Hello,

We sell handling equipment from a catalogue to small factories and warehouses. They have no automation staff, and they ask us for a laser-guided pallet truck that drives itself: a low-lift truck that picks a pallet off the floor, carries it across the building and sets it down. We expect to sell 100 a year and want parts and labour to stay under €15,000 each.

It must carry 1,000 kg on EN 13698-1 pallets, 1,200 x 800 mm, entered from the 800 mm end, with the load centred on the pallet. Loads stand up to 1,500 mm high on the floor. In transit the pallet should be at least 90 mm clear of the floor. Speed is 1 m/s, with a dry 4 degree ramp between halls. It should stop within 15 mm of its mark and last an eight-hour shift on one charge. The supply is 24 V, to suit the chargers we already sell.

Aisles and doors limit it to 2,100 mm long, 800 mm wide and 2,000 mm high, with a turning radius of 1,900 mm. Some floors are suspended, so the empty truck may weigh 550 kg at most. It works indoors, dry, at 5 to 40 °C, among people on foot, so it must satisfy ISO 3691-4. Customers won't lay wires or tape in the floor. Anyone walking beside it must be able to take over and drive it by hand, and a customer's own fitter should be able to service it with hand tools.

We have a general fabrication and machine shop. Outside suppliers do our castings, forgings, mouldings, extrusions, pressings, gears, formed and printed plastics, heat treatment, plating, hydraulics and electronics.

Regards

## Design

**Where the weight goes**

I start with who carries the 1,000 kg. A counterbalanced truck fails on the brief's own limits. The load centre lies 640 mm ahead of the fork heel (600 for half a pallet, 40 for the pallet stops). Even with an axle at the heel, a 550 kg truck needs its mass centre 1,000 x 640 / 550 = 1,160 mm behind it, and 1,150 mm forks leave only 950 mm of length. So the forks run on their own rollers, inside the pallet.

With the forks up, the rollers' centre is 1,411 mm from the steering axis. The payload puts 9.81 x 1,110 / 1,411 = 7.7 kN on them, and the truck adds about 0.8 kN. Four 80 x 70 mm polyurethane rollers in tandem pairs carry 2.1 kN each, against a rating of 500 kg.

Fixed rollers also settle the steering. Two differential wheels at the other end can't turn the truck, because their axle would stay parallel to the rollers'. I use one wheel that both drives and steers.

**Lifting with 15 mm to spare**

The pallet's opening is 100 mm high, so the fork tops lie at 85 mm when down. Each fork is a 5 mm S355 channel, 170 wide and 70 deep, closed into a box along each side by a welded stiffener. Over both forks is 570 mm, which leaves 15 mm to the outer blocks each side. The tips narrow to 84 mm to forgive a small error on entry.

A mast would lift far higher than anyone asks. Instead the forks and battery box form one frame, joined to the drive frame by a parallelogram of two rockers and two upper links, each 180 mm between pins. One ram between the frames raises it 120 mm. Each rocker pushes a rod that swings a 150 mm roller arm down, and the lever lengths keep the forks level within 0.3 mm.

The ram lifts the payload and about 230 kg of truck: 1,230 x 9.81 = 12.1 kN. A 40 mm bore has 1,257 mm², so that is 96 bar, and the relief valve opens at 130. An electric screw could do it, but a bought 24 V power unit brings the overload valve and the load-holding check valve with it. At 2.3 l/min the lift takes 4 s.

The rods work hardest at the start. With the arm level, about 4.1 kN x 150 mm on a 34.7 mm lever gives 18 kN of thrust. A 24 x 30 mm bar, 1,006 mm between pins, buckles at about 71 kN. The 16 mm rod pins see 18,000 / (2 x 201) = 45 MPa in shear.

**One wheel that drives, steers and stays loaded**

The laden truck weighs 14.1 kN. On the 4 degree ramp it needs 990 N for the slope and about 280 N for rolling. On a 115 mm wheel radius that is 146 N m. A 1.5 kW motor through 40:1 gives 160 N m continuously and 400 at peak, and the wheel gearbox is rated at 500. The motor's 5 N m spring brake gives 200 N m at the wheel, or 1.7 kN, which holds the ramp.

Grip needs load on that wheel, so the drive unit slides on two posts 330 mm apart, pressed down by two 18 N/mm springs. It can drop 16 mm and rise 2. Sprung casters 480 mm apart steady the frame. Empty, the wheel carries 2.6 kN; laden, the casters give and it carries 4.0 kN.

To turn the standing wheel, scrub across 70 mm takes about 0.6 x 4,000 x 0.0175 = 42 N m. Driving force on one edge of the tyre, which slips at 0.6 x 4,000 = 2,400 N, adds 2,400 x 0.035 = 84. The servo gives 230 N m through its 40:1 gearbox and a 20 to 100 tooth pair of module 2.5. An emergency stop cuts its torque, and braking on one edge of the tyre could then swing the wheel with those 84 N m. So the servo has a spring brake of 1.3 N m, which holds 1.3 x 200 = 260 at the wheel. The crossed roller bearing is sized by its 115 mm bore, which takes the motor's spigot. Its 135 kN static rating is far above the need. The pair's 0.3 mm backlash is 0.14 degree at the wheel, or 2.4 mm over a metre of travel, which leaves room within the 15 mm target.

**A tall column beside a tiller**

Without floor marks, the truck steers by a laser scanner that has to see over its load. A 1,500 mm load rises to 1,605. The scanner's window starts at 1,752 and its top is at 1,800, under the door limit. A cabinet column carries it and holds the computers.

A tiller is what people expect for driving by hand, but its grips reach 164 mm from the centre and the column stands 70 mm from the steering axis. A tiller geared to the wheel would strike the column, so it steers by wire. A cam keeps it from swivelling fully until it has been pulled well down, and a gas spring brings it back upright and straight.

A safety scanner at the nose, a 40 mm contact bumper and contact strips along the sides and the lifting seam guard people. With forks leading there are only the tip sensors and the strips, so speed is held to 0.3 m/s. A person beside the two tip beams still goes unseen, so before release safety scanners must cover the pallet's full width on that side, more than one because the rollers hide part of the view under a raised pallet. How they see past the load has to be worked out, and they add to the cost.

**Made for a hundred a year**

The €15,000 rules out most tooling. Castings for the fork heels would need patterns and machining, so the frames are laser-cut plate, folded and welded: S355 for the forks, lugs, box sides and bulkhead, which take most of the lift forces, and S235 for most of the rest. Lugs are drilled loose and welded on jig bars through each axis, which lines up their bores without machining a whole frame. There are two exceptions. The roller arms' pivots are reamed in line after welding, and the posts' seats are then milled in one set-up, or the sleeves would bind.

Pins are turned, ground 42CrMo4. The cover is ABS sheet formed over one raised tool, because an injection mould that size can't be recovered over these numbers. The tiller's shells are sintered nylon. Motors, gearboxes, wheels, hydraulics, battery and, but for one small circuit board, the controls are bought.

The battery is lithium, 24 V and 180 Ah, at 58 kg. Lead-acid of that energy, at 30 Wh/kg, weighs 144 kg. That would use up most of the mass margin and ride on the ram too.

Cables cross between the frames in hanging loops that take up the lift. The traction motor's leads pass over the steering axis, so steering only twists them. The pressure hose has a single bend of 60 mm radius, against a permitted 50.

The load frame is built up with rockers, rods, links and ram, and the drive frame with casters and power electronics. Shims and pins at the feet of rockers, links and ram then join the two. The drive unit drops onto its posts from above, then come the deck with column and tiller, the battery and the cover. For service, the pivot pins draw out on a screwed-in handle. Plugged holes in the far side and openings behind the battery give access to pins and ram.

**Against the brief**

- Payload, 1,000 kg: rollers, rods and ram meet it by calculation; the welded frames are still to be proved. The worst spot I know is the lower corner of the battery cut-out in each box side, where I estimate 190 MPa. To be tested with strain gauges, and the corner's fatigue life under repeated full lifts has to be worked out.
- Pallet fit: met, 15 mm above the forks and at each outer side.
- Clearance of 90 mm: met, 105.
- Load height: met, 1,605 mm when raised, under the scanner's window at 1,752.
- Length: met, 1,866 mm, 1,876 at half lift, when the frames swing apart, and about 2,020 if the tiller is pulled right down as well. Width 700, or about 740 with the tiller swung fully aside and down, and height 1,800: met.
- Turning radius: met, about 1,720 at worst, with the forks a quarter raised.
- Mass: met, 440 kg estimated.
- Speed of 1 m/s: met with the drive end leading, as 3,320 rpm through 40:1 turns the 230 mm wheel at 83 rpm; forks first it is held to 0.3.
- 24 V: met in voltage. The battery is lithium, so which of the chargers already sold have a lithium setting has to be checked; the others can't be used.
- Ramp: torque met. The tyre needs a friction of about 0.4 with the drive end uphill, so it relies on the floor being dry.
- Shift: about 350 W on average (160 for electronics, brakes and contactor, the rest driving half the time) against 3.5 kWh usable gives 10 h. Over eight hours that leaves about 85 W for lifting, steering and ramps. To be tested.
- ISO 3691-4: not met until the fork end has its scanners, which the model still lacks; the rest of it is to be tested.
- Stopping within 15 mm, 5 to 40 °C and service by hand tools: to be tested.
- Driving by hand: met, at up to 0.3 m/s.
- No automation staff: not shown. How a customer's own people teach the truck its routes has to be settled and tried out.
- Cost: not costed. Suppliers' prices and our shop hours, with the fork end's scanners, must be added up against the €15,000 before release. Untooled plate, a single drive wheel, the formed cover and bought units serve it.

Some weak points stay open. Full braking needs a friction of 0.43 laden, and empty the wheel may slide, so stopping distances must be measured in both states, also down the ramp, and the scanner's fields set to the longest. A caster lifts at roughly 400 N m of roll laden, or 230 empty; I still have to work out whether a bend reaches that with a 1,500 mm load, and limit the speed there to suit. The tyre must be changed once it has worn 4 mm more than the casters, or the suspension runs out of drop. The only brake that stops the truck acts through that tyre, so its wear must be measured at every service.

design.py (build123d, millimetres) builds the pieces and their assembly, and ends with product, the parts list, where each made piece names the folder of its shop programs. Its other words: bodies: what moves as one, the first standing still; joins: how the copies of a body hold; joints: a tree, each at 0 in the pose drawn; stops: copies that meet at the end of a range; loops: pins that close a linkage; couples: gears, screws, belts and cables; followers: pushed along until they touch; rolls: how it runs on the floor; springs: their two ends; cables: drawn only; order: each copy with the way it comes from, and how far; show: about six seconds of the product at work; along: threaded on before the wire is fixed; carries: the load of its use; yearly: how many are made in a year; spec: the ratings, loads, sizes and flows of such a product; drives: what moves each axis; tools: tool points with their payload; unit: two parts of one bought reducer or screw. Part 1 of 6:

FILE: design.py
"""Laser-guided low-lift pallet truck, 1000 kg, drawn with its forks raised. x = 0 is the fork heel; the drive end lies toward +x."""
import functools
import math

from build123d import *


def sin(a): return math.sin(math.radians(a))
def cos(a): return math.cos(math.radians(a))
def tan(a): return math.tan(math.radians(a))
def polar(r, a, about=(0, 0)): return (about[0] + r * cos(a), about[1] + r * sin(a))
def bolt_circle(d, n, start=0, about=(0, 0)): return [polar(d / 2, start + 360 * k / n, about) for k in range(n)]
def grid(us, vs): return [(u, v) for u in us for v in vs]
def pair(v, about=0): return (about - v, about + v)
def symmetric(half): return half + [(p[0], -p[1], *p[2:]) for p in half[::-1] if p[1]]


PX, NX, PY, NY, UP, DOWN = (1, 0, 0), (-1, 0, 0), (0, 1, 0), (0, -1, 0), (0, 0, 1), (0, 0, -1)
CLEAR = {3: 3.4, 4: 4.5, 5: 5.5, 6: 6.6, 8: 9, 10: 11, 12: 13.5, 16: 17.5}  # ISO 273 medium
PITCH = {3: 0.5, 4: 0.7, 5: 0.8, 6: 1, 8: 1.25, 10: 1.5, 12: 1.75, 16: 2}
LEAD, WASHER = 0.5, 1.6  # lead-in of bores and shafts; an M6 washer
HALF, WALL, PLATE, THICK, SHEET, THIN = 340, 6, 8, 15, 3, 2  # half the body's width; stock thicknesses
WAY = 40  # hole for a harness grommet
EDGE_T, EDGE_H = 10, 22  # side contact strips, which bring the width to 700

# Forks: they enter an EN 13698-1 pallet, 1200 x 800
LIFT = 120
FORK_L, FORK_W, FORK_H, FORK_T, FORK_BEND, FORK_Y = 1150, 170, 70, 5, 6, 200
FORK_TOP = 85 + LIFT
FORK_LOW, FORK_UNDER = FORK_TOP - FORK_H, FORK_TOP - FORK_T
FORK_END, TAPER_X, FLANGE_END, TIP_H, TIP_W = 105, -965, -1070, 38, 84
ROLLER_WINDOW, LEVER_WINDOW = (-1086, -902, 104), (-886, -768, 66)  # from, to, width
STIFFENER_X, STIFFENER_Y, STRIP_T = (-750, FORK_END), 34, 4
TIP_WAY = (66, 186)  # the tip sensor's lead leaves the fork here
TIP_SENSOR_Z, LOAD_SENSOR_Z, SENSOR_D, SENSOR_L = 184, 228, 12, 32

# Battery box
BOX_L, BOX_TOP, BOX_RETURN, BOX_BEND = 273, 825, 75, 8
CASE_L, CASE_LOW, CASE_TOP, CASE_GAP = 177, 262, 811, 2
CUT_OUT_R = 20  # the forks' moment passes round this corner of each side's cut-out
CASE_RELIEF = (14, 10)  # length, width: the case's bends and walls end short of that corner
REAR_X = 188  # wall behind the battery
ROOF_Z, FLOOR_Z, TUNNEL_X = BOX_TOP - PLATE, CASE_LOW - PLATE, REAR_X + PLATE
STOP_W, STOP_H, STOP_Y = 40, 92, 312
BOX_EDGE = (3, 259, 171)  # from, to, height
BOX_STEP = 12  # the sides' lower edge steps up behind the battery
LID_AXIS, HINGE_L, HINGE_SCREWS = (182.5, 824), 660, grid([196], (-270, -90, 90, 270))
LID_RELIEF = (14, 8)  # cut from the rear corners of the lid's lips, so that the case passes the open lid
BATTERY, BATTERY_X = (160, 576, 460), 91.5
BATTERY_TOP = CASE_LOW + SHEET + BATTERY[2]
LIFTING_EYE = (312, 785, 22)  # y, z, diameter
CLAMP_Y, CLAMP_W, CLAMP_T, CLAMP_REACH, CLAMP_Z = 180, 50, 6, 46, 791
CLAMP_FOOT_Z, THRUST_X, THRUST_PAD, THRUST_L = BATTERY_TOP + 20, 154, (25, 10), 30  # a thrust screw in each clamp's foot presses battery and case onto the floor
CLAMP_HOLES = grid(pair(13), [CLAMP_Z])
CLAMP_SCREWS = [(y + dy, z) for y in pair(CLAMP_Y) for dy, z in CLAMP_HOLES]
LEAD_WAY = (70, 770, 70)  # passes the battery's plug: y, z, diameter
RAM_HATCH, HAND_HOLES = (-122, -36, 335, 770), [*grid((-298, -165, 165, 298), [700]), (70, 400)]  # ram and pins come out through the empty box

# Lift linkage
LUG_T, LUG_GAP, LINK_T = 12, 24, 20
LUG_Y, GRIP = (LUG_GAP + LUG_T) / 2, LUG_GAP + 2 * LUG_T  # the push rods' forked ends
# The frames' clevises are 9 wider than a bushed eye, for the scatter of plate and welding. Shims locate the near rocker at both ends, and the links
# and the ram at their feet; the other five eyes float on their pins.
CLEVIS_GAP, BUSHED_W, SHIM_PACK = 32, 23, 4
CLEVIS_Y, CLEVIS_W = (CLEVIS_GAP + LUG_T) / 2, CLEVIS_GAP + 2 * LUG_T
LUG_BORE = 20.25  # drilled in the loose lugs, which are welded on a jig bar through each axis
PIN, SEAT, SMALL_PIN, SMALL_SEAT, PLAY = 20, 23, 16, 18, 0.05
TIGHT, PIN_SEAT_L = 0.03, 8  # a tight seat under its head keeps each rod pin, and the tiller's, from turning in its first cheek; head and circlip keep it in
TILLER_PIN_SEAT_L = STRIP_T  # the tiller pin's seat ends with the arm's side, short of the bush
ROD_GROOVE, TILLER_GROOVE, PIN_TAIL = GRIP + 3, GRIP + 1.7, 4.5  # head to circlip, and on to the end: a rod's end is 50.5 wide at most, welded and coated; a shim takes up the tiller's
PIN_HEAD, PULLER_TAP = (24, 16), (8, 10)  # the pivot pins slide in and out on a handle that screws into the head
KEEPER_D, KEEPER_REACH, HEEL_KEEPER, RAM_KEEPER = 6, 22, -45, -125  # a screw through the lug's edge enters each pivot pin's cross hole; the others point along x
CLIP = {16: (15.2, 1), 25: (23.9, 1.2)}  # DIN 471: groove diameter, ring thickness
FRAME_X, LUG_REACH = 280, 27
INSIDE_X = FRAME_X + PLATE
ROCKER_L, CRANK_L, CRANK_ANGLE = 180, 44, 82
ARM_L, LEVER_L, LEVER_ANGLE = 150, 35, 96  # with the rocker's crank these keep the forks level within 0.3
ROLLER_D, ROLLER_W, TANDEM = 80, 70, 90
SWING = math.degrees(math.asin(LIFT / 2 / ROCKER_L))
ROCKER_FOOT = (INSIDE_X + LUG_REACH, 150)
ROCKER_HEEL = polar(ROCKER_L, 180 - SWING, ROCKER_FOOT)
CRANK_PIN = polar(CRANK_L, -SWING - CRANK_ANGLE, ROCKER_HEEL)
ARM_PIVOT = (-845, 35 + LIFT)
ARM_DROP = math.degrees(math.asin((ARM_PIVOT[1] - ROLLER_D / 2) / ARM_L))
BOGIE = polar(ARM_L, 180 + ARM_DROP, ARM_PIVOT)
LEVER_PIN = polar(LEVER_L, 180 + ARM_DROP - LEVER_ANGLE, ARM_PIVOT)
ROD_L = math.dist(LEVER_PIN, CRANK_PIN)
ROD_SLOPE = math.degrees(math.atan2(CRANK_PIN[1] - LEVER_PIN[1], CRANK_PIN[0] - LEVER_PIN[0]))
ROD_H, ROD_DROP, ROD_START = 30, 9, 72
LINK_Y, LINK_HEEL = 234, (TUNNEL_X + LUG_REACH, 700)
LINK_FOOT = polar(ROCKER_L, -SWING, LINK_HEEL)
LIFT_SWITCHES = [polar(60, a, LINK_FOOT) for a in pair(-38, 180)]  # the link's edge reaches them 3 before the ends of the lift
LIFT_SWITCH_Y = LINK_Y - LINK_T / 2 - 2
RAM_FOOT, RAM_HEAD, RAM_PORT_Z = (236, 280), (236, 740), 326
TOOL_HOLE = 26  # plugged holes in the far side, one on each pivot's axis, pass the jig bars and the pins
BOX_TOOL_HOLES, FRAME_TOOL_HOLES = [ROCKER_HEEL, LINK_HEEL, RAM_HEAD, RAM_FOOT], [ROCKER_FOOT, LINK_FOOT]
TUBE_D, TUBE_WALL, TUBE_L = 32, 5, 2 * FORK_Y - LINK_T
HUB_D, HUB_L, ARM_Y, BOGIE_T, AXLE_L = 36, 126, 55, 10, 74
BLOCK_Y, REAMER_WAY = FORK_W / 2 - FORK_T - THICK / 2, SEAT + 2  # the holes in the fork's flanges pass the pivot blocks' reamer
LOCK_PIN_Y, LOCK_PIN_D = 38, 6

# Drive frame and cover
FRAME_LOW, SKIRT_TOP, DECK_TOP, DECK_T = 55, 300, 725, 10
DECK_Z = DECK_TOP - DECK_T
CORNER_X, CORNER_R, NOSE_R, NOSE_ANGLE = 580, 100, 1100, 8
APEX_X = CORNER_X + HALF * tan(NOSE_ANGLE)
NOSE_X = APEX_X - NOSE_R * (1 / cos(NOSE_ANGLE) - 1)
SIDE_EDGE = [(436, SKIRT_TOP), (418, 700), (396, DECK_TOP)]
DRAIN_HOLE = (478, 151)
COVER_T, COVER_TOP, COVER_EAR_X, COVER_GAP, COVER_DRAFT = 4, 742, 390, 2, 3
LEDGE, LEDGE_SLOPE, LEDGE_R = (500, 556), 12, 22
SHOULDER_X, TURRET_X, TURRET_Y, COVER_R = 492, 568, 105, 14
TILLER_SLOT, NOTCH_R = (509, 102), 6  # to x, width
TAB_Y, TAB_SCREW_Z, SHOULDER_SCREW = 195, 322, (255, 686)
SHELF_Z, SHELF_T = 103, 12
SHELF_Y = HALF + STRIP_T  # the side strips stand 6 proud of all steel, the bumper 39
SHELF_PLAN = [(545, SHELF_Y), (606, SHELF_Y), (655, 240, 150), (686, 0, NOSE_R)]
APRON_PLAN = [(535, HALF), (606, HALF, 10), (654, 240, 149), (685, 0, NOSE_R - 1)]
BUMPER_T, BUMPER_H = 40, 46
FRAME_EDGE = (284, 590, 88)  # from, to, height
END_STOP = (14, 35)
EDGE_WAY, PLUG_WAY = 12, 20  # holes that pass a lead's M8 or M12 plug
BOX_EDGE_WAY_X, FRAME_EDGE_WAY_X, BUMPER_WAY_Z, BUMPER_WAY_ANGLE = 115, 305, 80, -4
BUMPER_WAY = Plane((*polar(NOSE_R, BUMPER_WAY_ANGLE, (NOSE_X - NOSE_R, 0)), BUMPER_WAY_Z), z_dir=(*polar(1, BUMPER_WAY_ANGLE), 0))  # for the bumper's lead
# Obstacle scanner, IEC 61496 type 3: its base is sunk in a cradle that passes through shelf and skirt, and only its head stands under the guard
EYE_X, EYE_Z, EYE_W, EYE_BASE, EYE_H, EYE_HEAD_D = 635, 93, 80, 57, 95, 66
EYE_SCREWS, CRADLE_X, CRADLE_Y, CRADLE_Z = grid((630, 658), pair(28)), (610, 674), EYE_W / 2 + 2 * STRIP_T, EYE_Z - STRIP_T
GUARD_Z, GUARD_W = EYE_Z + EYE_H + 2 + STRIP_T, 76
# The links open and shut the gap between the two frames by 10 as they swing: thin contact ribbons along its mouths stop the lift
RIBBON_T, RIBBON_W, RIBBON_Y, RIBBON_WAY = 3, 10, 322, 8
RIBBON_L, ROOF_RIBBON = 2 * RIBBON_Y + RIBBON_W, (300, -140, BOX_TOP - 7)  # on the roof's edge: length, its lead's y, z
PAD_SCREWS = [(x, s * y) for s in (-1, 1) for x, y in ((315, 300), (368, 285))]
RIB_Z, RIB_L, RIB_W = (205, 288), 400, 40
POWER_WAY, SIGNAL_WAY = (150, 335, WAY), (-138, 335, WAY)  # y, z, diameter
CASTER_X, CASTER_Y, CASTER_H, CASTER_D, CASTER_TRAIL = 440, 240, 128, 80, 30
CASTER_AXLE, CASTER_PIVOT, CASTER_SWING = (-CASTER_TRAIL, CASTER_D / 2 - CASTER_H), (15, -74), 9  # the wheel's arm swings against a preloaded spring
CASTER_SPRING, CASTER_SPRING_Z = (18, 47), -39  # from x, to x
TOE_Z, TOE_L, TOE_FLANGE, TOE_SCREWS = 30, 240, (294, 116), grid(pair(45), [306])  # flange: from y, length. ISO 3691-1: 35 above the floor at most beside a wheel
CASTER_HOLES = grid(pair(30), pair(40))  # 100 x 85 top plate
PACK_AT, HANGER_X, HANGER_SCREWS = (358, -265, 395), INSIDE_X + LUG_T, grid([-300], (592, 672))
PACK_SCREWS = grid(pair(41, PACK_AT[1]), [PACK_AT[2]])
PUMP_HOLES = grid(pair(46), pair(46))
# Lift hose, SAE 100R17 DN6, least radius 50: one bend between a banjo on the pump and a swivel nut on the ram, which is tightened last
PORT_D, PORT_PITCH, PORT_L = 13.16, 1.337, 12  # ISO 228 G1/4
PUMP_PORT, HOSE_D, HOSE_R, BANJO_L, BANJO_W = (0, 65, -15), 12, 60, 50, 20
ADAPTER_HEX, ADAPTER_L, HOSE_COLLAR, HOSE_END_L = 7, 18, 21, 58  # from the ram's port
HOSE_CONE = [(5, ADAPTER_L), (2, ADAPTER_L - 3 / tan(30))]  # ISO 8434-6, 60 degrees
BANJO_AT = Vector(PACK_AT) + PUMP_PORT + (0, BANJO_W / 2, 0)
RAM_PORT, HOSE_CORNER = Vector(RAM_FOOT[0], -48, RAM_PORT_Z), Vector(RAM_FOOT[0], BANJO_AT.Y, RAM_PORT_Z)
HOSE_RUN = (HOSE_CORNER - BANJO_AT).normalized()
HOSE_WAY = (-188, 347, WAY)

# Drive unit, about the steering axis
STEER_X, WHEEL_D, WHEEL_W = 470, 230, 70
AXLE_Z, WHEEL_HOLES = WHEEL_D / 2, bolt_circle(80, 5, 90)
LAYSHAFT_Y, HELICAL_RATIO, BEVEL_RATIO = 66, 5, 8
MODULE, GEAR_TEETH, PINION_TEETH, BACKLASH = 2.5, 100, 20, 0.15
GEAR_Z, GEAR_W, PINION_W, PINION_BORE, KEY_W, KEYWAY_TO = 290, 22, 40, 20, 6, 12.8  # DIN 6885 keyway; 61 MPa on the key's flank at the rated torque
SLEW_Z, SLEW_W, SLEW_BORE, SLEW_D = 315, 28, 115, 240
CARRIER_Z, SLEW_RECESS = SLEW_Z + SLEW_W, 3  # the recess centres the bearing, and so sets the gears' centre distance
CARRIER_LOW = CARRIER_Z - SLEW_RECESS
CARRIER_TOP, CARRIER_BORE, SERVO_PILOT, SERVO_RELIEF = CARRIER_LOW + THICK, 190, 58, 112
SERVO_ANGLE, SERVO_H = 125, 226
SERVO_AT = polar(MODULE * (GEAR_TEETH + PINION_TEETH) / 2, SERVO_ANGLE)
SLEW_CIRCLES, SLEW_COUNTERBORE, SLEW_TURN = (139, 217), 8.6, 15
INNER_HOLES, OUTER_HOLES = bolt_circle(SLEW_CIRCLES[0], 12), bolt_circle(SLEW_CIRCLES[1], 12, SLEW_TURN)
GEAR_HOLES, MOTOR_HOLES, GEARBOX_HOLES, GEARBOX_FLANGE = INNER_HOLES[::2], INNER_HOLES[1::2], grid(pair(88), pair(55)), 12
SERVO_HOLES = bolt_circle(85, 4, SERVO_ANGLE + 45)
CLAMPING_HOLES = grid(pair(42), [-130]) + [(42, 130)]  # hold the drive plate on the mill
STEER_LOCK, LIMIT_BEYOND = 90, 10  # the limit switches stand past full lock, where the motor's flag comes only on overtravel
SWITCH_ANGLES, SWITCH_HOLES = (-STEER_LOCK - LIMIT_BEYOND, 0, STEER_LOCK + LIMIT_BEYOND), (102, 114)
TERMINAL_TOP, MOTOR_TOP, BRAKE_TOP, ENCODER_TOP = 528, 535, 578, 606
SPOT_FACE_D, SPOT_FACE, POST_PILOT, TOMMY_HOLE = 47, 1, (30, 10), (10, 230)  # both posts' seats are cut from below in one set-up after welding; pilot: diameter, length; hole: diameter, z
POST_WASHER = (17, 45, 6)
POST_Y, POST_D, POST_FOOT_D, POST_Z, POST_TOP = 165, 30, 45, CASTER_H + THICK - SPOT_FACE, 480
SLEEVE_Z, SLEEVE_TOP, SLEEVE_D, SLEEVE_FLANGE = 300, 468, 46, 6
SLEEVE_THREAD = (45, 1.5, CARRIER_LOW - 14, 16)  # for a KM9 lock nut: diameter, pitch, start, length
# Empty, the springs and the unit's weight put 2.6 kN on the wheel and leave 0.48 kN on each caster. Under a load the sprung casters give, the frame
# settles onto the sleeves and the wheel takes the rest: 4.0 kN at 1000 kg, with 0.86 kN on each caster.
DROOP, BUMP = 16, 2  # 6 of the droop for a 5 degree crest, the rest for hollows and the tyre's wear
SPRING_D, SPRING_WIRE, SPRING_COILS, SPRING_FREE = 62, 7, 8, 174  # 18 N/mm each
SPRING_Z = CARRIER_TOP + SLEEVE_FLANGE
SPRING_L = POST_TOP - SPRING_Z

# Tiller: u across the arm toward +x, w along it from the pivot
TILLER_Z, TILLER_LEAN, TILLER_TILT = 830, 12, 75
CAP_D, CAP_Z, CAP_TOP = 124, 744, 778
SPINDLE_D, SPINDLE_Z, FLANGE_Z, FLANGE_TOP, FLANGE_D = 25, 654, 758, 770, 108
HOUSING_Z, HOUSING_TOP, HOUSING_D, HOUSING_FLANGE, BEARING_Z = 676, 738, 74, 106, (682, 726)
HOUSING_HOLES, ANGLE_HOLES, CAP_HOLES = bolt_circle(92, 4, 45), bolt_circle(60, 2, 90), bolt_circle(88, 2, 90)
DOWEL, STOP_PIN, STOP_PIN_L, STOP_R, STOP_BLOCK_H = 6, 12, 35, 44, 18
# Centring cam: turning the tiller rolls a tappet up a helical V on the housing's rim, and a greased lobe on the arm meets the tappet. That allows the swivel
# for which the column leaves room (40, 57 and 80 degrees at 20, 30 and 45 of tilt), and the gas spring, as it raises the arm, drives the tiller back to straight ahead
CAM_W, CAM_TOP, FULL_LOCK_TILT = 5, 754, 55
TAPPET_R, TAPPET_ANGLE, TAPPET_LIFT = (HOUSING_D - CAM_W) / 2, 110, 14.5  # lift at full lock
TAPPET_AT, CAM_LEAD = polar(TAPPET_R, TAPPET_ANGLE), 4 * TAPPET_LIFT
CAM_SLOPE, CAM_SWEEP = math.degrees(math.atan(CAM_LEAD / (2 * math.pi * TAPPET_R))), 110  # 15 degrees, against the roller's friction angle of 3
TAPPET_D, TAPPET_L, TAPPET_FLAT, TAPPET_BUSH = 14, 47, (5.5, 29), (18, 20)  # the cap bears on the flat, and so keeps the roller on its track; flat: from the axis, length
CAM_ROLLER_D, CAM_ROLLER_Z, CAM_ROLLER_BUSH, CAM_PIN, CAM_PIN_SEAT = 13, 4, (5.5, 4), (4, 12), 3.98
TAPPET_SLOT = (CAM_W + 0.2, CAM_ROLLER_Z + CAM_ROLLER_D / 2 + 0.5)
TAPPET_Z = HOUSING_TOP + CAM_ROLLER_D / 2 / cos(CAM_SLOPE) - CAM_ROLLER_Z
LOBE_R, LOBE_AT, LOBE_CORNER, LOBE_SCREWS = 42, polar(18, 180 + TILLER_LEAN), (-22, -13), [(-11, -30), (8, -22)]
WEB_U, ARM_FRONT_U, ARM_FOOT_W, ARM_TOP_W, CHEEK_Y, TILLER_SEAT = -30, 10, -40, 230, 10, 22
HEEL_PIN = (WEB_U + DOWEL / 2, -33)  # the upright stop
STRUT_FOOT, STRUT_HEAD = (17, -22), (-8, 122)  # on the clevis, on the arm
HEAD_ROWS = [(140, -10, 52, 60, 9), (215, -6, 66, 74, 18), (300, -3, 80, 90, 25), (356, -5, 70, 86, 25)]  # w, middle u, depth, width, corner
GRIP_D, GRIP_BEND, GRIP_PATH = 28, 26, [(18, 186), (150, 252), (150, 300), (30, 300)]  # the lower legs slant clear of the column and its buttons
LID_U, DRAFT, THROTTLE_W, WING_Y = -10, 2, 334, 47
LIFT_KEY, HORN_KEY = (267, 28, 10, 49), (285, 20, -46)  # w, length, width, to y; w, diameter, to u
SHELL_T, POCKET_W, MODULE_HALF, HEAD_RIBS = 3, (236, 344), 17, (248, 322)
HEAD_SCREWS, LID_SCREWS = [(0, 156), (-11, 214), (11, 214)], [(s * y, w) for y, w in ((60, 207), (150, 271), (31, 300)) for s in (-1, 1)]

# Column
COLUMN_X, COLUMN_FRONT, COLUMN_Y, COLUMN_TOP, LIP = 290, 400, 150, 1570, 30
COLUMN_MID = (COLUMN_X + COLUMN_FRONT) / 2
CANOPY_X, CANOPY_TOP = 546, 1608
PANEL_Y, PANEL_Z, DOOR_Z = 142, (746, 1185), (735, 1562)
PANEL_SCREWS, DOOR_SCREWS = grid(pair(129), (790, 1165)), grid(pair(134), (BOX_TOP + 30, 1190, 1535))  # a driver reaches the door's over the raised box
BONDING_SCREWS = [(356, 970), (380, 1516)]  # x, z in the near side; they take the screens of the leads
RIVET_NUT = {4: (0.5, 8.7, 4.5), 5: (0.6, 9.8, 5.5)}  # head, depth as set, length of thread; the hole is 2 over the thread
FOOT_SCREWS, HARNESS_WAY = grid(pair(27, COLUMN_MID), pair(115)), (60, 150)
PANEL_HOLE = 22.3  # IEC 60947-5-1, 22 mm
BUTTONS = grid(pair(22, COLUMN_MID), (807, 857))  # key, start, mode, stop
BUTTON_DEPTHS = (45, 52, 45, 47, 47)
BUZZER_AT, AERIAL_AT, HANDLE_AT, HANDLE_SPAN, HANDLE_OUT, HANDLE_D = (-110, 1212), (-100, 1272), (-100, 956), 56, 21.8, 7
LAMP_Z, LAMP_OUT, LAMP_D, LAMP_TIERS, LAMP_HOLES = 1110, 40, 42, (80, 122, 164, 204), pair(21)
SCANNER_X, SCANNER_BLUE, SCANNER_HOOD, HEIGHT = 468, 1705, 1738, 1800
SCANNER_HOLES = grid(pair(18), pair(35))
SCANNER_SOCKETS = ((18, 42), (-8, 60))  # M12, for supply and Ethernet
SPOT_AT, SPOT_HOLES = (340, -85), pair(48)
GLANDS, GLAND_D = grid([SPOT_AT[0]], (60, 20, -12)), 20
BRACKET_X, BRACKET_Y, BRACKET_Z = (438, 500), 114, 1430
SCREEN_Z, SCREEN_SCREWS = 1490, grid([486], (1450, 1530))
SCREEN_WAY = (-70, 1587)
RAIL_X, RAIL_Z, RAIL_H = 380, (1005, 1535), 25
RACK_X, RACK_Y, RACK_SCREWS = RAIL_X - WALL, 115, grid(pair(100), RAIL_Z)
POWER_T, POWER_SCREWS = 8, grid((-182, 166), (388, 552))
POWER_PLATE = [(-200, 375, 5), (330, 375, 5), (330, 565, 5), (201, 565, 5), (201, 655, 5), (-200, 655, 5)]
FUSE_SHELF = (380, 204, 270)  # from x, from y, top: open to the hand once the cover is off
# Control gear: middle y, middle z (x on the shelf), width over its ears, height, depth, and the count, pitch and diameter of the sockets in a row
RACK_GEAR = {"computer": (20, 1465, 170, 100, 50, 7, 20, 15), "controller": (20, 1365, 170, 90, 38, 7, 20, 15), "switch": (-47, 1200, 90, 70, 36, 3, 20, 15),
             "relay": (-50, 1075, 96, 90, 68, 4, 16, 11), "converter": (50, 1075, 80, 90, 56, 3, 16, 11)}
POWER_GEAR = {"traction": (255, 475, 146, 140, 70, 5, 24, 18), "steering": (50, 455, 110, 140, 36, 4, 20, 15),
              "safety": (-94, 625, 208, 50, 40, 11, 16, 11), "inputs": (108, 625, 184, 50, 32, 7, 20, 15)}
SHELF_GEAR = {"fuse": (267, 430, 124, 70, 60, 4, 24, 18), "contactor": (255, 520, 100, 60, 56, 3, 24, 18)}
SOCKET_TIERS, SOCKET_H = (18, 44), 6  # above the unit's base; only the fuse box has the second row
LID_SOCKETS = {"fuse": (1, 2), "contactor": (0, 1, 2)}  # shrouded studs of the two main links, and the coil's socket: they point up, where hand and spanner have room
BOARD, BOARD_AT, BOARD_HOLES, STANDOFF_H = (100, 70, 1.6), (56, 1200), grid(pair(45), pair(30)), 10
TERMINALS = {"supply": (-34, -28), "pump": (-22, -28), "valve": (-10, -28), "lamp": (30, -28), "bus": (-32, 28), "spotlight": (20, 28), "buzzer": (33, 28)}
# Cable ties: y and z of the eye's screw, the bundle's width and depth
TIE_REACH, TIE_EYE = 12, 1.9
REAR_TIES = [(LEAD_WAY[0] - 9.5 - TIE_REACH, 650, 19, 9), (SIGNAL_WAY[0] - 12 - TIE_REACH, 440, 24, 4)]
BULKHEAD_TIES = [(POWER_WAY[0] - 9.5 - TIE_REACH, 248, 19, 9), (SIGNAL_WAY[0] - 12 - TIE_REACH, 415, 24, 4)]
STAY_TIE = (465, 33, 7)  # x in place of y and z


def ears(gear): return [(y, gear[1]) for y in pair(gear[2] / 2 - 6, gear[0])]


# Turned outlines, (radius, z)
def pin_profile(d, grip, seat_l):
    r, seat, head, (groove, ring), end = (d - PLAY) / 2, (d + TIGHT) / 2, 0.6 * d, CLIP[d], grip + PIN_TAIL
    return [(0, -4), (head - LEAD, -4), (head, LEAD - 4), (head, 0), (r - 0.4, 0), (r - 0.4, 2), (seat, 2), (seat, seat_l), (r, seat_l + 1), (r, grip),
            (groove / 2, grip), (groove / 2, grip + 0.1 + ring), (r, grip + 0.1 + ring), (r, end - 1), (r - 1, end), (0, end)]


def round_profile(d, z0, z1, bore=0):
    inside = [(bore / 2 + LEAD, z1), (bore / 2, z1 - LEAD), (bore / 2, z0 + LEAD), (bore / 2 + LEAD, z0)] if bore else [(0, z1), (0, z0)]
    return [(d / 2 - LEAD, z0), (d / 2, z0 + LEAD), (d / 2, z1 - LEAD), (d / 2 - LEAD, z1), *inside]


BEARING_SEAT = 46.98 / 2  # 47 N7
PIVOT_PIN_PROFILE = [(0, -PIN_HEAD[1]), (PIN_HEAD[0] / 2 - LEAD, -PIN_HEAD[1]), (PIN_HEAD[0] / 2, LEAD - PIN_HEAD[1]), (PIN_HEAD[0] / 2, 0), (PIN / 2 - 0.4, 0), (PIN / 2 - 0.4, 2),
                     ((PIN - PLAY) / 2, 2), ((PIN - PLAY) / 2, CLEVIS_W), (PIN / 2 - 2, CLEVIS_W + 4), (0, CLEVIS_W + 4)]  # its taper draws the bores into line
ROD_PIN_PROFILE, TILLER_PIN_PROFILE = pin_profile(SMALL_PIN, ROD_GROOVE, PIN_SEAT_L), pin_profile(SMALL_PIN, TILLER_GROOVE, TILLER_PIN_SEAT_L)
ARM_PIN_PROFILE = round_profile(PIN - PLAY, *pair(FORK_W / 2 - 1))
HUB_PROFILE = round_profile(HUB_D, *pair(HUB_L / 2), PIN)
AXLE_SEAT, AXLE_SHOULDER, AXLE_TAP = 19.98, (26, 41.8), (8, 16)  # 20 g6: the standing inner rings slide on, and float 0.1 off the shoulder
AXLE_PROFILE = symmetric([(0, -AXLE_L / 2), (AXLE_SEAT / 2 - LEAD, -AXLE_L / 2), (AXLE_SEAT / 2, LEAD - AXLE_L / 2), (AXLE_SEAT / 2, -AXLE_SHOULDER[1] / 2),
                          (AXLE_SHOULDER[0] / 2 - LEAD, -AXLE_SHOULDER[1] / 2), (AXLE_SHOULDER[0] / 2, LEAD - AXLE_SHOULDER[1] / 2)])
STUB_PROFILE = round_profile(PIN - PLAY, 4, 24)  # set back for its plug weld
POST_END = POST_Z - POST_PILOT[1]
POST_PROFILE = [(0, POST_END), (POST_PILOT[0] / 2 - LEAD, POST_END), ((POST_PILOT[0] - PLAY) / 2, POST_END + 1), ((POST_PILOT[0] - PLAY) / 2, POST_Z),
                (POST_FOOT_D / 2 - 1, POST_Z), (POST_FOOT_D / 2, POST_Z + 1), (POST_FOOT_D / 2, SLEEVE_Z - DROOP), ((POST_D - 0.08) / 2, SLEEVE_Z - DROOP),
                ((POST_D - 0.08) / 2, POST_TOP - 2), (POST_D / 2 - 1, POST_TOP), (0, POST_TOP)]
POST_TAPS = ((16, 38), (12, 63))  # foot, top: thread and its depth; the top screw, threaded to its head, winds the spring down
SLEEVE_PROFILE = [(17 + LEAD, SLEEVE_Z), (20.5, SLEEVE_Z), (21, SLEEVE_Z + LEAD), (21, SLEEVE_THREAD[2]), (SLEEVE_THREAD[0] / 2, SLEEVE_THREAD[2] + 1.5),
                  (SLEEVE_THREAD[0] / 2, CARRIER_LOW + 5), ((SLEEVE_D - PLAY) / 2, CARRIER_LOW + 6), ((SLEEVE_D - PLAY) / 2, CARRIER_TOP),
                  (32, CARRIER_TOP), (32, SPRING_Z), (21, SPRING_Z), (21, SLEEVE_TOP - LEAD), (20.5, SLEEVE_TOP), (17 + LEAD, SLEEVE_TOP), (17, SLEEVE_TOP - LEAD),
                  (17, SLEEVE_TOP - 21), (16, SLEEVE_TOP - 22), (16, SLEEVE_Z + 22), (17, SLEEVE_Z + 21), (17, SLEEVE_Z + LEAD)]
SPRING_CAP_PROFILE = [(CLEAR[12] / 2, 0), (15.1, 0), (15.1, -9.5), (15.6, -10), (20.5, -10), (21, -9.5), (21, 0), (32, 0), (32, 9), (31, 10), (CLEAR[12] / 2, 10)]
GEAR_PROFILE = [(40 + LEAD, 0), (MODULE * (GEAR_TEETH / 2 + 1), 0), (MODULE * (GEAR_TEETH / 2 + 1), GEAR_W), (82, GEAR_W), (82, SLEW_Z - GEAR_Z), ((SLEW_BORE - PLAY) / 2, SLEW_Z - GEAR_Z),
                ((SLEW_BORE - PLAY) / 2, 30), (SLEW_BORE / 2 - 1, 31), (35 + LEAD, 31), (35, 31 - LEAD), (35, 10), (40, 10), (40, LEAD)]
PINION_PROFILE = round_profile(MODULE * (PINION_TEETH + 2), 0, PINION_W, PINION_BORE)
HOUSING_PROFILE = [(24, HOUSING_Z), (HOUSING_D / 2 - LEAD, HOUSING_Z), (HOUSING_D / 2, HOUSING_Z + LEAD), (HOUSING_D / 2, DECK_Z - 12), (HOUSING_FLANGE / 2, DECK_Z - 12), (HOUSING_FLANGE / 2, DECK_Z),
                   (HOUSING_D / 2, DECK_Z), (HOUSING_D / 2, CAM_TOP - 0.3), (HOUSING_D / 2 - 0.3, CAM_TOP), (HOUSING_D / 2 - CAM_W + 0.3, CAM_TOP), (HOUSING_D / 2 - CAM_W, CAM_TOP - 0.3),
                   (HOUSING_D / 2 - CAM_W, HOUSING_TOP - 1), (24, HOUSING_TOP - 1), (BEARING_SEAT, HOUSING_TOP - 1 - LEAD), (BEARING_SEAT, BEARING_Z[1]), (21, BEARING_Z[1]),
                   (21, BEARING_Z[0] + 12), (BEARING_SEAT, BEARING_Z[0] + 12), (BEARING_SEAT, HOUSING_Z + LEAD)]  # seats for two 6005 bearings
TAPPET_PROFILE, CAM_ROLLER_PROFILE = round_profile(TAPPET_D - PLAY, 0, TAPPET_L), round_profile(CAM_ROLLER_D, *pair(CAM_W / 2), CAM_ROLLER_BUSH[0])
SPINDLE_PROFILE = [(7, SPINDLE_Z), (SPINDLE_D / 2 - 1, SPINDLE_Z), (SPINDLE_D / 2 + 0.005, SPINDLE_Z + 1), (SPINDLE_D / 2 + 0.005, BEARING_Z[0] - 1.3), (CLIP[25][0] / 2, BEARING_Z[0] - 1.3),
                   (CLIP[25][0] / 2, BEARING_Z[0]), (SPINDLE_D / 2 + 0.005, BEARING_Z[0]), (SPINDLE_D / 2 + 0.005, HOUSING_TOP), (15.5, HOUSING_TOP), (15.5, FLANGE_Z),
                   (FLANGE_D / 2, FLANGE_Z), (FLANGE_D / 2, FLANGE_TOP - 1), (FLANGE_D / 2 - 1, FLANGE_TOP), (7, FLANGE_TOP)]


# ---------------------------------------------------------------- features that add to the open sketch or part
def outline(points, mode=Mode.ADD):
    """A closed outline through (u, v), or (u, v, corner radius)."""
    with BuildSketch() as shape:
        with BuildLine():
            Polyline(*[p[:2] for p in points], close=True)
        make_face()
        for p in points:
            if len(p) > 2:
                fillet(shape.vertices().sort_by_distance((*p[:2], 0))[0], p[2])
    face = shape.sketch.face()
    add(face if face.normal_at().Z > 0 else -face, mode=mode)


def beside(path, t):
    """The path moved t to its left, with its corner radii following."""
    out = []
    for k, p in enumerate(path):
        a, b = [(Vector(*path[i + 1][:2]) - Vector(*path[i][:2])).normalized() for i in (max(k - 1, 0), min(k, len(path) - 2))]
        step = Vector(-a.Y - b.Y, a.X + b.X) * (t / (1 + a.dot(b)))
        out.append((p[0] + step.X, p[1] + step.Y, *[r - t * math.copysign(1, a.cross(b).Z) for r in p[2:]]))
    return out


def folded(path, t):
    """The section of a bent sheet, which lies to the left of the path."""
    outline(path + beside(path, t)[::-1])


def panel(u0, u1, v0, v1, r=0, mode=Mode.ADD):
    with Locations(((u0 + u1) / 2, (v0 + v1) / 2)):
        RectangleRounded(u1 - u0, v1 - v0, r, mode=mode) if r else Rectangle(u1 - u0, v1 - v0, mode=mode)


def holes(d, places):
    with Locations(*places):
        Circle(d / 2, mode=Mode.SUBTRACT)


def lobes(*circles):
    """The outline of a belt round circles (u, v, radius), listed anticlockwise."""
    turns = [math.degrees(math.atan2(b[1] - a[1], b[0] - a[0]) - math.acos((a[2] - b[2]) / math.dist(a[:2], b[:2]))) for a, b in zip(circles, circles[1:] + circles[:1])]
    with BuildSketch() as shape:
        with BuildLine():
            for k, (a, b) in enumerate(zip(circles, circles[1:] + circles[:1])):
                CenterArc(a[:2], a[2], turns[k - 1], (turns[k] - turns[k - 1]) % 360)
                Line(polar(a[2], turns[k], a), polar(b[2], turns[k], b))
        make_face()
    add(shape.sketch)


def block(x0, x1, y0, y1, z0, z1, r=0, axis=Axis.Z, mode=Mode.ADD):
    box = Solid.make_box(x1 - x0, y1 - y0, z1 - z0, Plane((x0, y0, z0)))
    add(box.fillet(r, box.edges().filter_by(axis)) if r else box, mode=mode)


def boss(d, at, way, length, mode=Mode.ADD):
    add(Solid.make_cylinder(d / 2, length, Plane(at, z_dir=way)), mode=mode)


def bore(d, at, way, length):
    boss(d, at, way, length, Mode.SUBTRACT)


def turned(profile, axis=Axis.Z, at=(0, 0, 0), mode=Mode.ADD):
    """Revolves (radius, place along the axis) about z or y."""
    with BuildPart() as body:
        with BuildSketch(Plane.XZ if axis == Axis.Z else Plane.XY):
            outline(profile)
        revolve(axis=axis)
    add(body.part.moved(Location(at)), mode=mode)


def lead_in(part, *diameters):
    chamfer([e for e in part.edges().filter_by(GeomType.CIRCLE) if e.is_closed and any(abs(2 * e.radius - d) < 0.01 for d in diameters)], LEAD)


def keeper_flat(at, angle):
    """The ends of the flat on a lug's edge that its keeper screw seats on, anticlockwise."""
    return [polar(along, angle + 90, polar(KEEPER_REACH, angle, at)) for along in pair(8)]


def keeper_hole(at, angle=0):
    bore(KEEPER_D, (at[0], 0, at[1]), (cos(angle), 0, sin(angle)), KEEPER_REACH)


def countersunk(d, at, way, through):
    """A hole for an ISO 10642 screw that enters along way."""
    add(Solid.make_cone(1.12 * d, 0, 1.12 * d, Plane(at, z_dir=way)), mode=Mode.SUBTRACT)
    bore(CLEAR[d], at, way, through)


def tapped(d, deep, at, way):
    """A blind thread, with the tap drill's hole four pitches deeper."""
    core, drilled = round(d - PITCH[d], 1), deep + 4 * PITCH[d]
    bore(d, at, way, deep)
    bore(core, at, way, drilled)
    add(Solid.make_cone(core / 2, 0, core / 2 / tan(70), Plane(Vector(at) + Vector(way) * drilled, z_dir=way)), mode=Mode.SUBTRACT)


def teeth(count):
    """A 20 degree involute outline, with a tooth on +x."""
    pitch = MODULE * count / 2
    base, root, tip = pitch * cos(20), pitch - 1.25 * MODULE, pitch + 1.05 * MODULE
    involute = lambda r: math.degrees(math.tan(a := math.acos(min(base / r, 1))) - a)
    half = lambda r: math.degrees((math.pi * MODULE / 2 - BACKLASH) / 2 / pitch) + involute(pitch) - involute(r)
    radii = (max(base, root), pitch, tip)
    with BuildSketch() as shape:
        with BuildLine():
            for a in [360 * k / count for k in range(count)]:
                for side in (-1, 1):
                    ThreePointArc(*[polar(r, a + side * half(r)) for r in radii])
                    if base > root:
                        Line(polar(root, a + side * half(root)), polar(base, a + side * half(base)))
                Line(polar(tip, a - half(tip)), polar(tip, a + half(tip)))
                Line(polar(root, a + half(root)), polar(root, a + 360 / count - half(root)))
        make_face()
    add(shape.sketch)


# ---------------------------------------------------------------- load frame
NOSE_ROOT, FORK_FLAT = FLANGE_END - FORK_T / 2, FORK_W / 2 - FORK_T - FORK_BEND
NOSE_PATH = symmetric([(NOSE_ROOT, FORK_W / 2), (-FORK_L, TIP_W / 2, 12)])  # runs out flush with the flanges, so that a pallet's block slides along it
NOSE_PLAN = symmetric([(FLANGE_END, FORK_FLAT), (NOSE_ROOT - (FORK_L + NOSE_ROOT) * (FORK_W - 2 * FORK_FLAT) / (FORK_W - TIP_W), FORK_FLAT), NOSE_PATH[1]])


def make_fork():
    side, r = FORK_W / 2, FORK_BEND + FORK_T
    with BuildPart() as part:
        with BuildSketch(Plane.YZ.offset(FLANGE_END)):
            folded([(side, FORK_LOW), (side, FORK_TOP, r), (-side, FORK_TOP, r), (-side, FORK_LOW)], FORK_T)
        extrude(amount=FORK_END - FLANGE_END)
        with BuildSketch(Plane.XY.offset(FORK_UNDER)):
            outline(NOSE_PLAN)
        extrude(amount=FORK_T)
        with BuildSketch(Plane.XZ):  # the flanges taper toward the tip
            outline([(TAPER_X, FORK_LOW), (FLANGE_END, FORK_TOP - TIP_H), (FLANGE_END, FORK_LOW)])
            with Locations(ARM_PIVOT):
                Circle(REAMER_WAY / 2)
        extrude(amount=side, both=True, mode=Mode.SUBTRACT)
        with BuildSketch(Plane.XY.offset(FORK_UNDER)):
            for x0, x1, wide in (ROLLER_WINDOW, LEVER_WINDOW):
                panel(x0, x1, *pair(wide / 2), 10)
        extrude(amount=FORK_T, mode=Mode.SUBTRACT)
    return part.part


def make_fork_nose():
    with BuildPart() as part:
        with BuildSketch(Plane.XY.offset(FORK_TOP - TIP_H)):
            folded(NOSE_PATH, FORK_T)
        extrude(amount=TIP_H - FORK_T)
        bore(SENSOR_D, (-FORK_L, 0, TIP_SENSOR_Z), PX, FORK_T)
    return part.part


def make_fork_stiffener():  # closes one side of the channel
    with BuildPart() as part:
        with BuildSketch(Plane.YZ):
            folded([(STIFFENER_Y, FORK_UNDER), (STIFFENER_Y, FORK_LOW, 2 * STRIP_T), (FORK_W / 2 - FORK_T, FORK_LOW)], STRIP_T)
        extrude(amount=(STIFFENER_X[1] - STIFFENER_X[0]) / 2, both=True)
    return part.part


def make_pivot_block():
    with BuildPart() as part:
        with BuildSketch(Plane.XZ):
            panel(-45, 45, -20, 30, 4)
            holes(SEAT, [(0, 0)])
        extrude(amount=THICK / 2, both=True)
        lead_in(part, SEAT)
    return part.part


def make_front_wall():
    with BuildPart() as part:
        with BuildSketch(Plane.YZ):
            panel(*pair(HALF - WALL), FORK_LOW, BOX_TOP - THIN)
            for y in pair(FORK_Y):
                panel(*pair(FORK_W / 2 + 0.3, y), 0, FORK_TOP, FORK_BEND + FORK_T - 1, Mode.SUBTRACT)
            for y in pair(CLAMP_Y):  # fingers reach under the lid here, and a driver the clamps' screws
                panel(*pair(CLAMP_W / 2 + 5, y), CLAMP_Z - 8, BOX_TOP + 10, 8, Mode.SUBTRACT)
            holes(SENSOR_D, [(0, LOAD_SENSOR_Z)])
        extrude(amount=WALL)
    return part.part


def make_rear_wall():
    with BuildPart() as part:
        with BuildSketch(Plane.YZ):
            panel(*pair(HALF - WALL), FLOOR_Z, ROOF_Z)
            holes(6, CLAMP_SCREWS)
            panel(*RAM_HATCH, 25, Mode.SUBTRACT)
            holes(54, HAND_HOLES)
            holes(5, [tie[:2] for tie in REAR_TIES])
            holes(LEAD_WAY[2], [LEAD_WAY[:2]])
        extrude(amount=PLATE)
    return part.part


def make_box_floor():
    with BuildPart() as part:
        with BuildSketch():
            panel(WALL, REAR_X, *pair(HALF - WALL))
            holes(20, grid([BATTERY_X], pair(100)))  # drains
        extrude(amount=PLATE)
    return part.part


def make_box_roof():
    with BuildPart() as part:
        with BuildSketch():
            outline(symmetric([(REAR_X, HALF), (BOX_L, HALF, BOX_BEND + WALL)]))
            holes(4, HINGE_SCREWS)
        extrude(amount=PLATE)
    return part.part


def make_near_box_side():
    with BuildPart() as part:
        with BuildSketch(Plane.XY.offset(FORK_LOW)):
            folded([(0, -HALF), (BOX_L, -HALF, BOX_BEND + WALL), (BOX_L, BOX_RETURN - HALF)], WALL)
        extrude(amount=ROOF_Z - FORK_LOW)
        with BuildSketch(Plane.XZ):  # the battery case stands in this cut-out
            panel(-2 * CUT_OUT_R, CASE_L + CASE_GAP, CASE_LOW - CASE_GAP, BOX_TOP + CUT_OUT_R, CUT_OUT_R)
            outline([(CASE_L, FORK_LOW), (CASE_L + BOX_STEP, FORK_LOW + BOX_STEP), (FRAME_X, FORK_LOW + BOX_STEP), (FRAME_X, FORK_LOW)])
            with Locations((BOX_EDGE_WAY_X, BOX_EDGE[2])):
                Circle(EDGE_WAY / 2)
        extrude(amount=HALF, mode=Mode.SUBTRACT)
    return part.part


def make_far_box_side():
    with BuildPart() as part:
        add(make_near_box_side())
        mirror(about=Plane.XZ, mode=Mode.REPLACE)
        for x, z in BOX_TOOL_HOLES:
            bore(TOOL_HOLE, (x, HALF, z), NY, WALL)
    return part.part


def make_box_back():
    with BuildPart() as part:
        with BuildSketch(Plane.YZ):
            panel(*pair(HALF - BOX_RETURN), LINK_HEEL[1] + 8, ROOF_Z)
            for y in pair(LINK_Y):
                panel(*pair(CLEVIS_GAP / 2 + 1, y), 0, LINK_HEEL[1] + 46, 4, Mode.SUBTRACT)  # for the upper links
            panel(*pair(RIBBON_WAY / 2, ROOF_RIBBON[1]), *pair(RIBBON_WAY, ROOF_Z), 2, Mode.SUBTRACT)  # for the contact ribbon's lead
            holes(14, [(CLEVIS_Y, RAM_HEAD[1])])  # for the keeper screw of the ram's pin
        extrude(amount=WALL)
    return part.part


def make_heel_plate():
    with BuildPart() as part:
        with BuildSketch(Plane.XZ):
            outline([(WALL, FORK_TOP), (FORK_END + 5, FORK_TOP, 6), (ROCKER_HEEL[0] - 12, ROCKER_HEEL[1] - 20, 12), *keeper_flat(ROCKER_HEEL, HEEL_KEEPER), (REAR_X - 2, FLOOR_Z), (WALL, FLOOR_Z)])
            holes(LUG_BORE, [ROCKER_HEEL])
        extrude(amount=LUG_T / 2, both=True)
        lead_in(part, LUG_BORE)
        keeper_hole(ROCKER_HEEL, HEEL_KEEPER)
    return part.part


def make_heel_gusset():  # shuts the fork's end, and leads its web into the heel plate
    inner, web, side = CLEVIS_W / 2, STIFFENER_Y - STRIP_T, FORK_W / 2
    with BuildPart() as part:
        with BuildSketch(Plane.YZ):
            outline([(inner, FORK_TOP), (inner, FLOOR_Z), (side, FLOOR_Z), (side, FORK_LOW), (web, FORK_LOW), (web, FORK_TOP - web + inner)])
            holes(EDGE_WAY, [TIP_WAY])
        extrude(amount=WALL / 2, both=True)
    return part.part


def make_pivot_lug():
    with BuildPart() as part:
        with BuildSketch(Plane.XZ):
            outline(symmetric([(-LUG_REACH, 42), (KEEPER_REACH, 18, 20)]))
            holes(LUG_BORE, [(0, 0)])
        extrude(amount=LUG_T / 2, both=True)
        lead_in(part, LUG_BORE)
        keeper_hole((0, 0))
    return part.part


def make_ram_head_lug():  # its tail stiffens the rear wall
    wall, roof = TUNNEL_X - RAM_HEAD[0], ROOF_Z - RAM_HEAD[1]
    with BuildPart() as part:
        with BuildSketch(Plane.XZ):
            outline([(wall, -200), (wall + 12, -200), (wall + 12, -48, 15), (KEEPER_REACH, -18, 20), (KEEPER_REACH, 10), (30, roof), (wall, roof)])
            holes(LUG_BORE, [(0, 0)])
        extrude(amount=LUG_T / 2, both=True)
        lead_in(part, LUG_BORE)
        keeper_hole((0, 0))
    return part.part


def make_pallet_stop():
    with BuildPart() as part:
        Box(STOP_W, STOP_W, STOP_H)
    return part.part


def make_battery_case():
    r, (long, wide) = 2 * SHEET, CASE_RELIEF
    with BuildPart() as part:
        with BuildSketch(Plane.YZ):
            folded([(-HALF, CASE_TOP), (-HALF, CASE_LOW, r), (HALF, CASE_LOW, r), (HALF, CASE_TOP)], SHEET)
        extrude(amount=CASE_L)
        block(0, WALL + 1, *pair(HALF), CASE_LOW, CASE_LOW + r, mode=Mode.SUBTRACT)  # its floor clears the front wall
        for y in pair(HALF):
            block(CASE_L - long, CASE_L, *pair(wide, y), CASE_LOW, CASE_LOW + r, mode=Mode.SUBTRACT)
        with BuildSketch(*[Plane.XZ.offset(y) for y in pair(HALF)]):  # its ends follow the corners of the sides' cut-outs
            panel(CASE_L - long, CASE_L, CASE_LOW + r, CASE_LOW + CUT_OUT_R)
            panel(0, CASE_L, CASE_LOW, CASE_TOP, CUT_OUT_R - CASE_GAP, Mode.SUBTRACT)
        extrude(amount=SHEET, both=True, mode=Mode.SUBTRACT)
    return part.part


def make_case_wall():
    y, low, corner = HALF - SHEET, CASE_LOW + SHEET, CASE_RELIEF[0]
    with BuildPart() as part:
        with BuildSketch(Plane.YZ):
            outline([(-y, CASE_TOP), (-y, low + corner), (corner - y, low), (y - corner, low), (y, low + corner), (y, CASE_TOP)])
            panel(*pair(40, LEAD_WAY[0]), LEAD_WAY[1] - 35, BOX_TOP, 10, Mode.SUBTRACT)  # for the plug
            for y in pair(CLAMP_Y):
                panel(*pair(CLAMP_W / 2 + 4, y), BATTERY_TOP, BOX_TOP, 3, Mode.SUBTRACT)
        extrude(amount=SHEET)
    return part.part


def make_case_rib():  # holds the battery endwise; its lifting eye is over the centre of mass, with 78 free on each side for the hook
    inner, outer, low = BATTERY[1] / 2 + 1, HALF - SHEET, CASE_LOW + SHEET
    with BuildPart() as part:
        with BuildSketch(Plane.YZ):
            outline([(inner, low), (outer, low, 3.5), (outer, CASE_TOP), (inner, CASE_TOP, 20)])
            holes(LIFTING_EYE[2], [LIFTING_EYE[:2]])
        extrude(amount=WALL / 2, both=True)
    return part.part


def make_battery_lid():
    with BuildPart() as part:
        with BuildSketch(Plane.YZ):
            folded([(HALF, CASE_TOP + 1), (HALF, BOX_TOP, 2 * THIN), (-HALF, BOX_TOP, 2 * THIN), (-HALF, CASE_TOP + 1)], THIN)
        extrude(amount=CASE_L)
        with BuildSketch(Plane.XZ):
            outline([(CASE_L - LID_RELIEF[0], CASE_TOP + 1), (CASE_L, CASE_TOP + 1), (CASE_L, CASE_TOP + 1 + LID_RELIEF[1])])
        extrude(amount=HALF, both=True, mode=Mode.SUBTRACT)
    return part.part

def make_battery_clamp():  # screwed to the rear wall; its foot reaches over the battery and carries the thrust screw
    with BuildPart() as part:
        with BuildSketch(Plane.XZ):
            folded([(REAR_X - CLAMP_REACH, CLAMP_FOOT_Z), (REAR_X, CLAMP_FOOT_Z, 2 * CLAMP_T), (REAR_X, CLAMP_Z + 20)], CLAMP_T)
        extrude(amount=CLAMP_W / 2, both=True)
        for y, z in CLAMP_HOLES:
            bore(CLEAR[6], (REAR_X, y, z), NX, CLAMP_T)
        bore(8, (THRUST_X, 0, CLAMP_FOOT_Z), UP, CLAMP_T)
    return part.part


# ---------------------------------------------------------------- lift linkage
def make_rocker():
    crank = polar(CRANK_L, -CRANK_ANGLE)
    with BuildPart() as part:
        with BuildSketch(Plane.XZ):
            lobes((0, 0, 21), (*crank, 17), (ROCKER_L, 0, 21))
            holes(SEAT, [(0, 0), (ROCKER_L, 0)])
            holes(SMALL_SEAT, [crank])
        extrude(amount=LINK_T / 2, both=True)
        lead_in(part, SEAT, SMALL_SEAT)
    return part.part


def make_torque_tube():
    with BuildPart() as part:
        Cylinder(TUBE_D / 2, TUBE_L)
        Hole(TUBE_D / 2 - TUBE_WALL)
    return part.part


def make_upper_link():
    with BuildPart() as part:
        with BuildSketch(Plane.XZ):
            lobes((0, 0, 20), (ROCKER_L, 0, 20))
            holes(SEAT, [(0, 0), (ROCKER_L, 0)])
        extrude(amount=LINK_T / 2, both=True)
        lead_in(part, SEAT)
    return part.part


def make_push_rod():
    with BuildPart() as part:
        Box(ROD_L - 2 * ROD_START, LUG_GAP, ROD_H)
    return part.part


def make_rod_cheek():  # cranked over the roller arm's hub
    top, low = ROD_H / 2 - ROD_DROP, -ROD_H / 2 - ROD_DROP
    with BuildPart() as part:
        with BuildSketch(Plane.XZ):
            Circle(14)
            outline([(0, 14), (48, 14, 30), (ROD_START - 4, top), (130, top), (130, low), (57, low, 6), (36, -3, 10), (0, -3)])
            holes(SMALL_PIN, [(0, 0)])
        extrude(amount=LUG_T / 2, both=True)
        lead_in(part, SMALL_PIN)
    return part.part


def make_arm_plate():
    with BuildPart() as part:
        with BuildSketch(Plane.XZ):
            lobes((0, 0, 25), (ARM_L, 0, 20))
            holes(HUB_D + 0.2, [(0, 0)])
            holes(SEAT, [(ARM_L, 0)])
        extrude(amount=LUG_T / 2, both=True)
        lead_in(part, SEAT)
    return part.part


def make_arm_lever():
    with BuildPart() as part:
        with BuildSketch(Plane.XZ):
            lobes((0, 0, 26.5), (LEVER_L, 0, 14.5))
            holes(HUB_D + 0.2, [(0, 0)])
            holes(SMALL_SEAT, [(LEVER_L, 0)])
        extrude(amount=LINK_T / 2, both=True)
        lead_in(part, SMALL_SEAT)
    return part.part


def make_arm_hub():
    with BuildPart() as part:
        turned(HUB_PROFILE)
        bore(LOCK_PIN_D, (0, -HUB_D, LOCK_PIN_Y), PY, 2 * HUB_D)
    return part.part


def make_arm_pin():
    with BuildPart() as part:
        turned(ARM_PIN_PROFILE)
        bore(LOCK_PIN_D, (0, -PIN, LOCK_PIN_Y), PY, 2 * PIN)
    return part.part


def make_bogie_plate():
    with BuildPart() as part:
        with BuildSketch():
            SlotCenterToCenter(TANDEM, 40)
            holes(PIN, [(0, 0)])
        extrude(amount=BOGIE_T)
        for x in pair(TANDEM / 2):
            countersunk(8, (x, 0, BOGIE_T), DOWN, BOGIE_T)
    return part.part


def make_bogie_stub():
    with BuildPart() as part:
        turned(STUB_PROFILE)
    return part.part


def make_roller_axle():  # takes two 6204 bearings, C3 for the press fit of their outer rings
    with BuildPart() as part:
        turned(AXLE_PROFILE)
        for side in (-1, 1):
            tapped(*AXLE_TAP, (0, 0, side * AXLE_L / 2), (0, 0, -side))
    return part.part


def make_pivot_pin():
    with BuildPart() as part:
        turned(PIVOT_PIN_PROFILE)
        tapped(*PULLER_TAP, (0, 0, -PIN_HEAD[1]), UP)
        bore(CLEAR[KEEPER_D], (PIN, 0, LUG_T / 2), NX, 2 * PIN)
    return part.part


def make_rod_pin():
    with BuildPart() as part:
        turned(ROD_PIN_PROFILE)
    return part.part


def make_tiller_pin():
    with BuildPart() as part:
        turned(TILLER_PIN_PROFILE)
    return part.part


# ---------------------------------------------------------------- drive frame
SKIRT_PATH = symmetric([(FRAME_X, -HALF), (CORNER_X, -HALF, CORNER_R), (APEX_X, 0, NOSE_R)])
APRON_PATH = symmetric(APRON_PLAN)
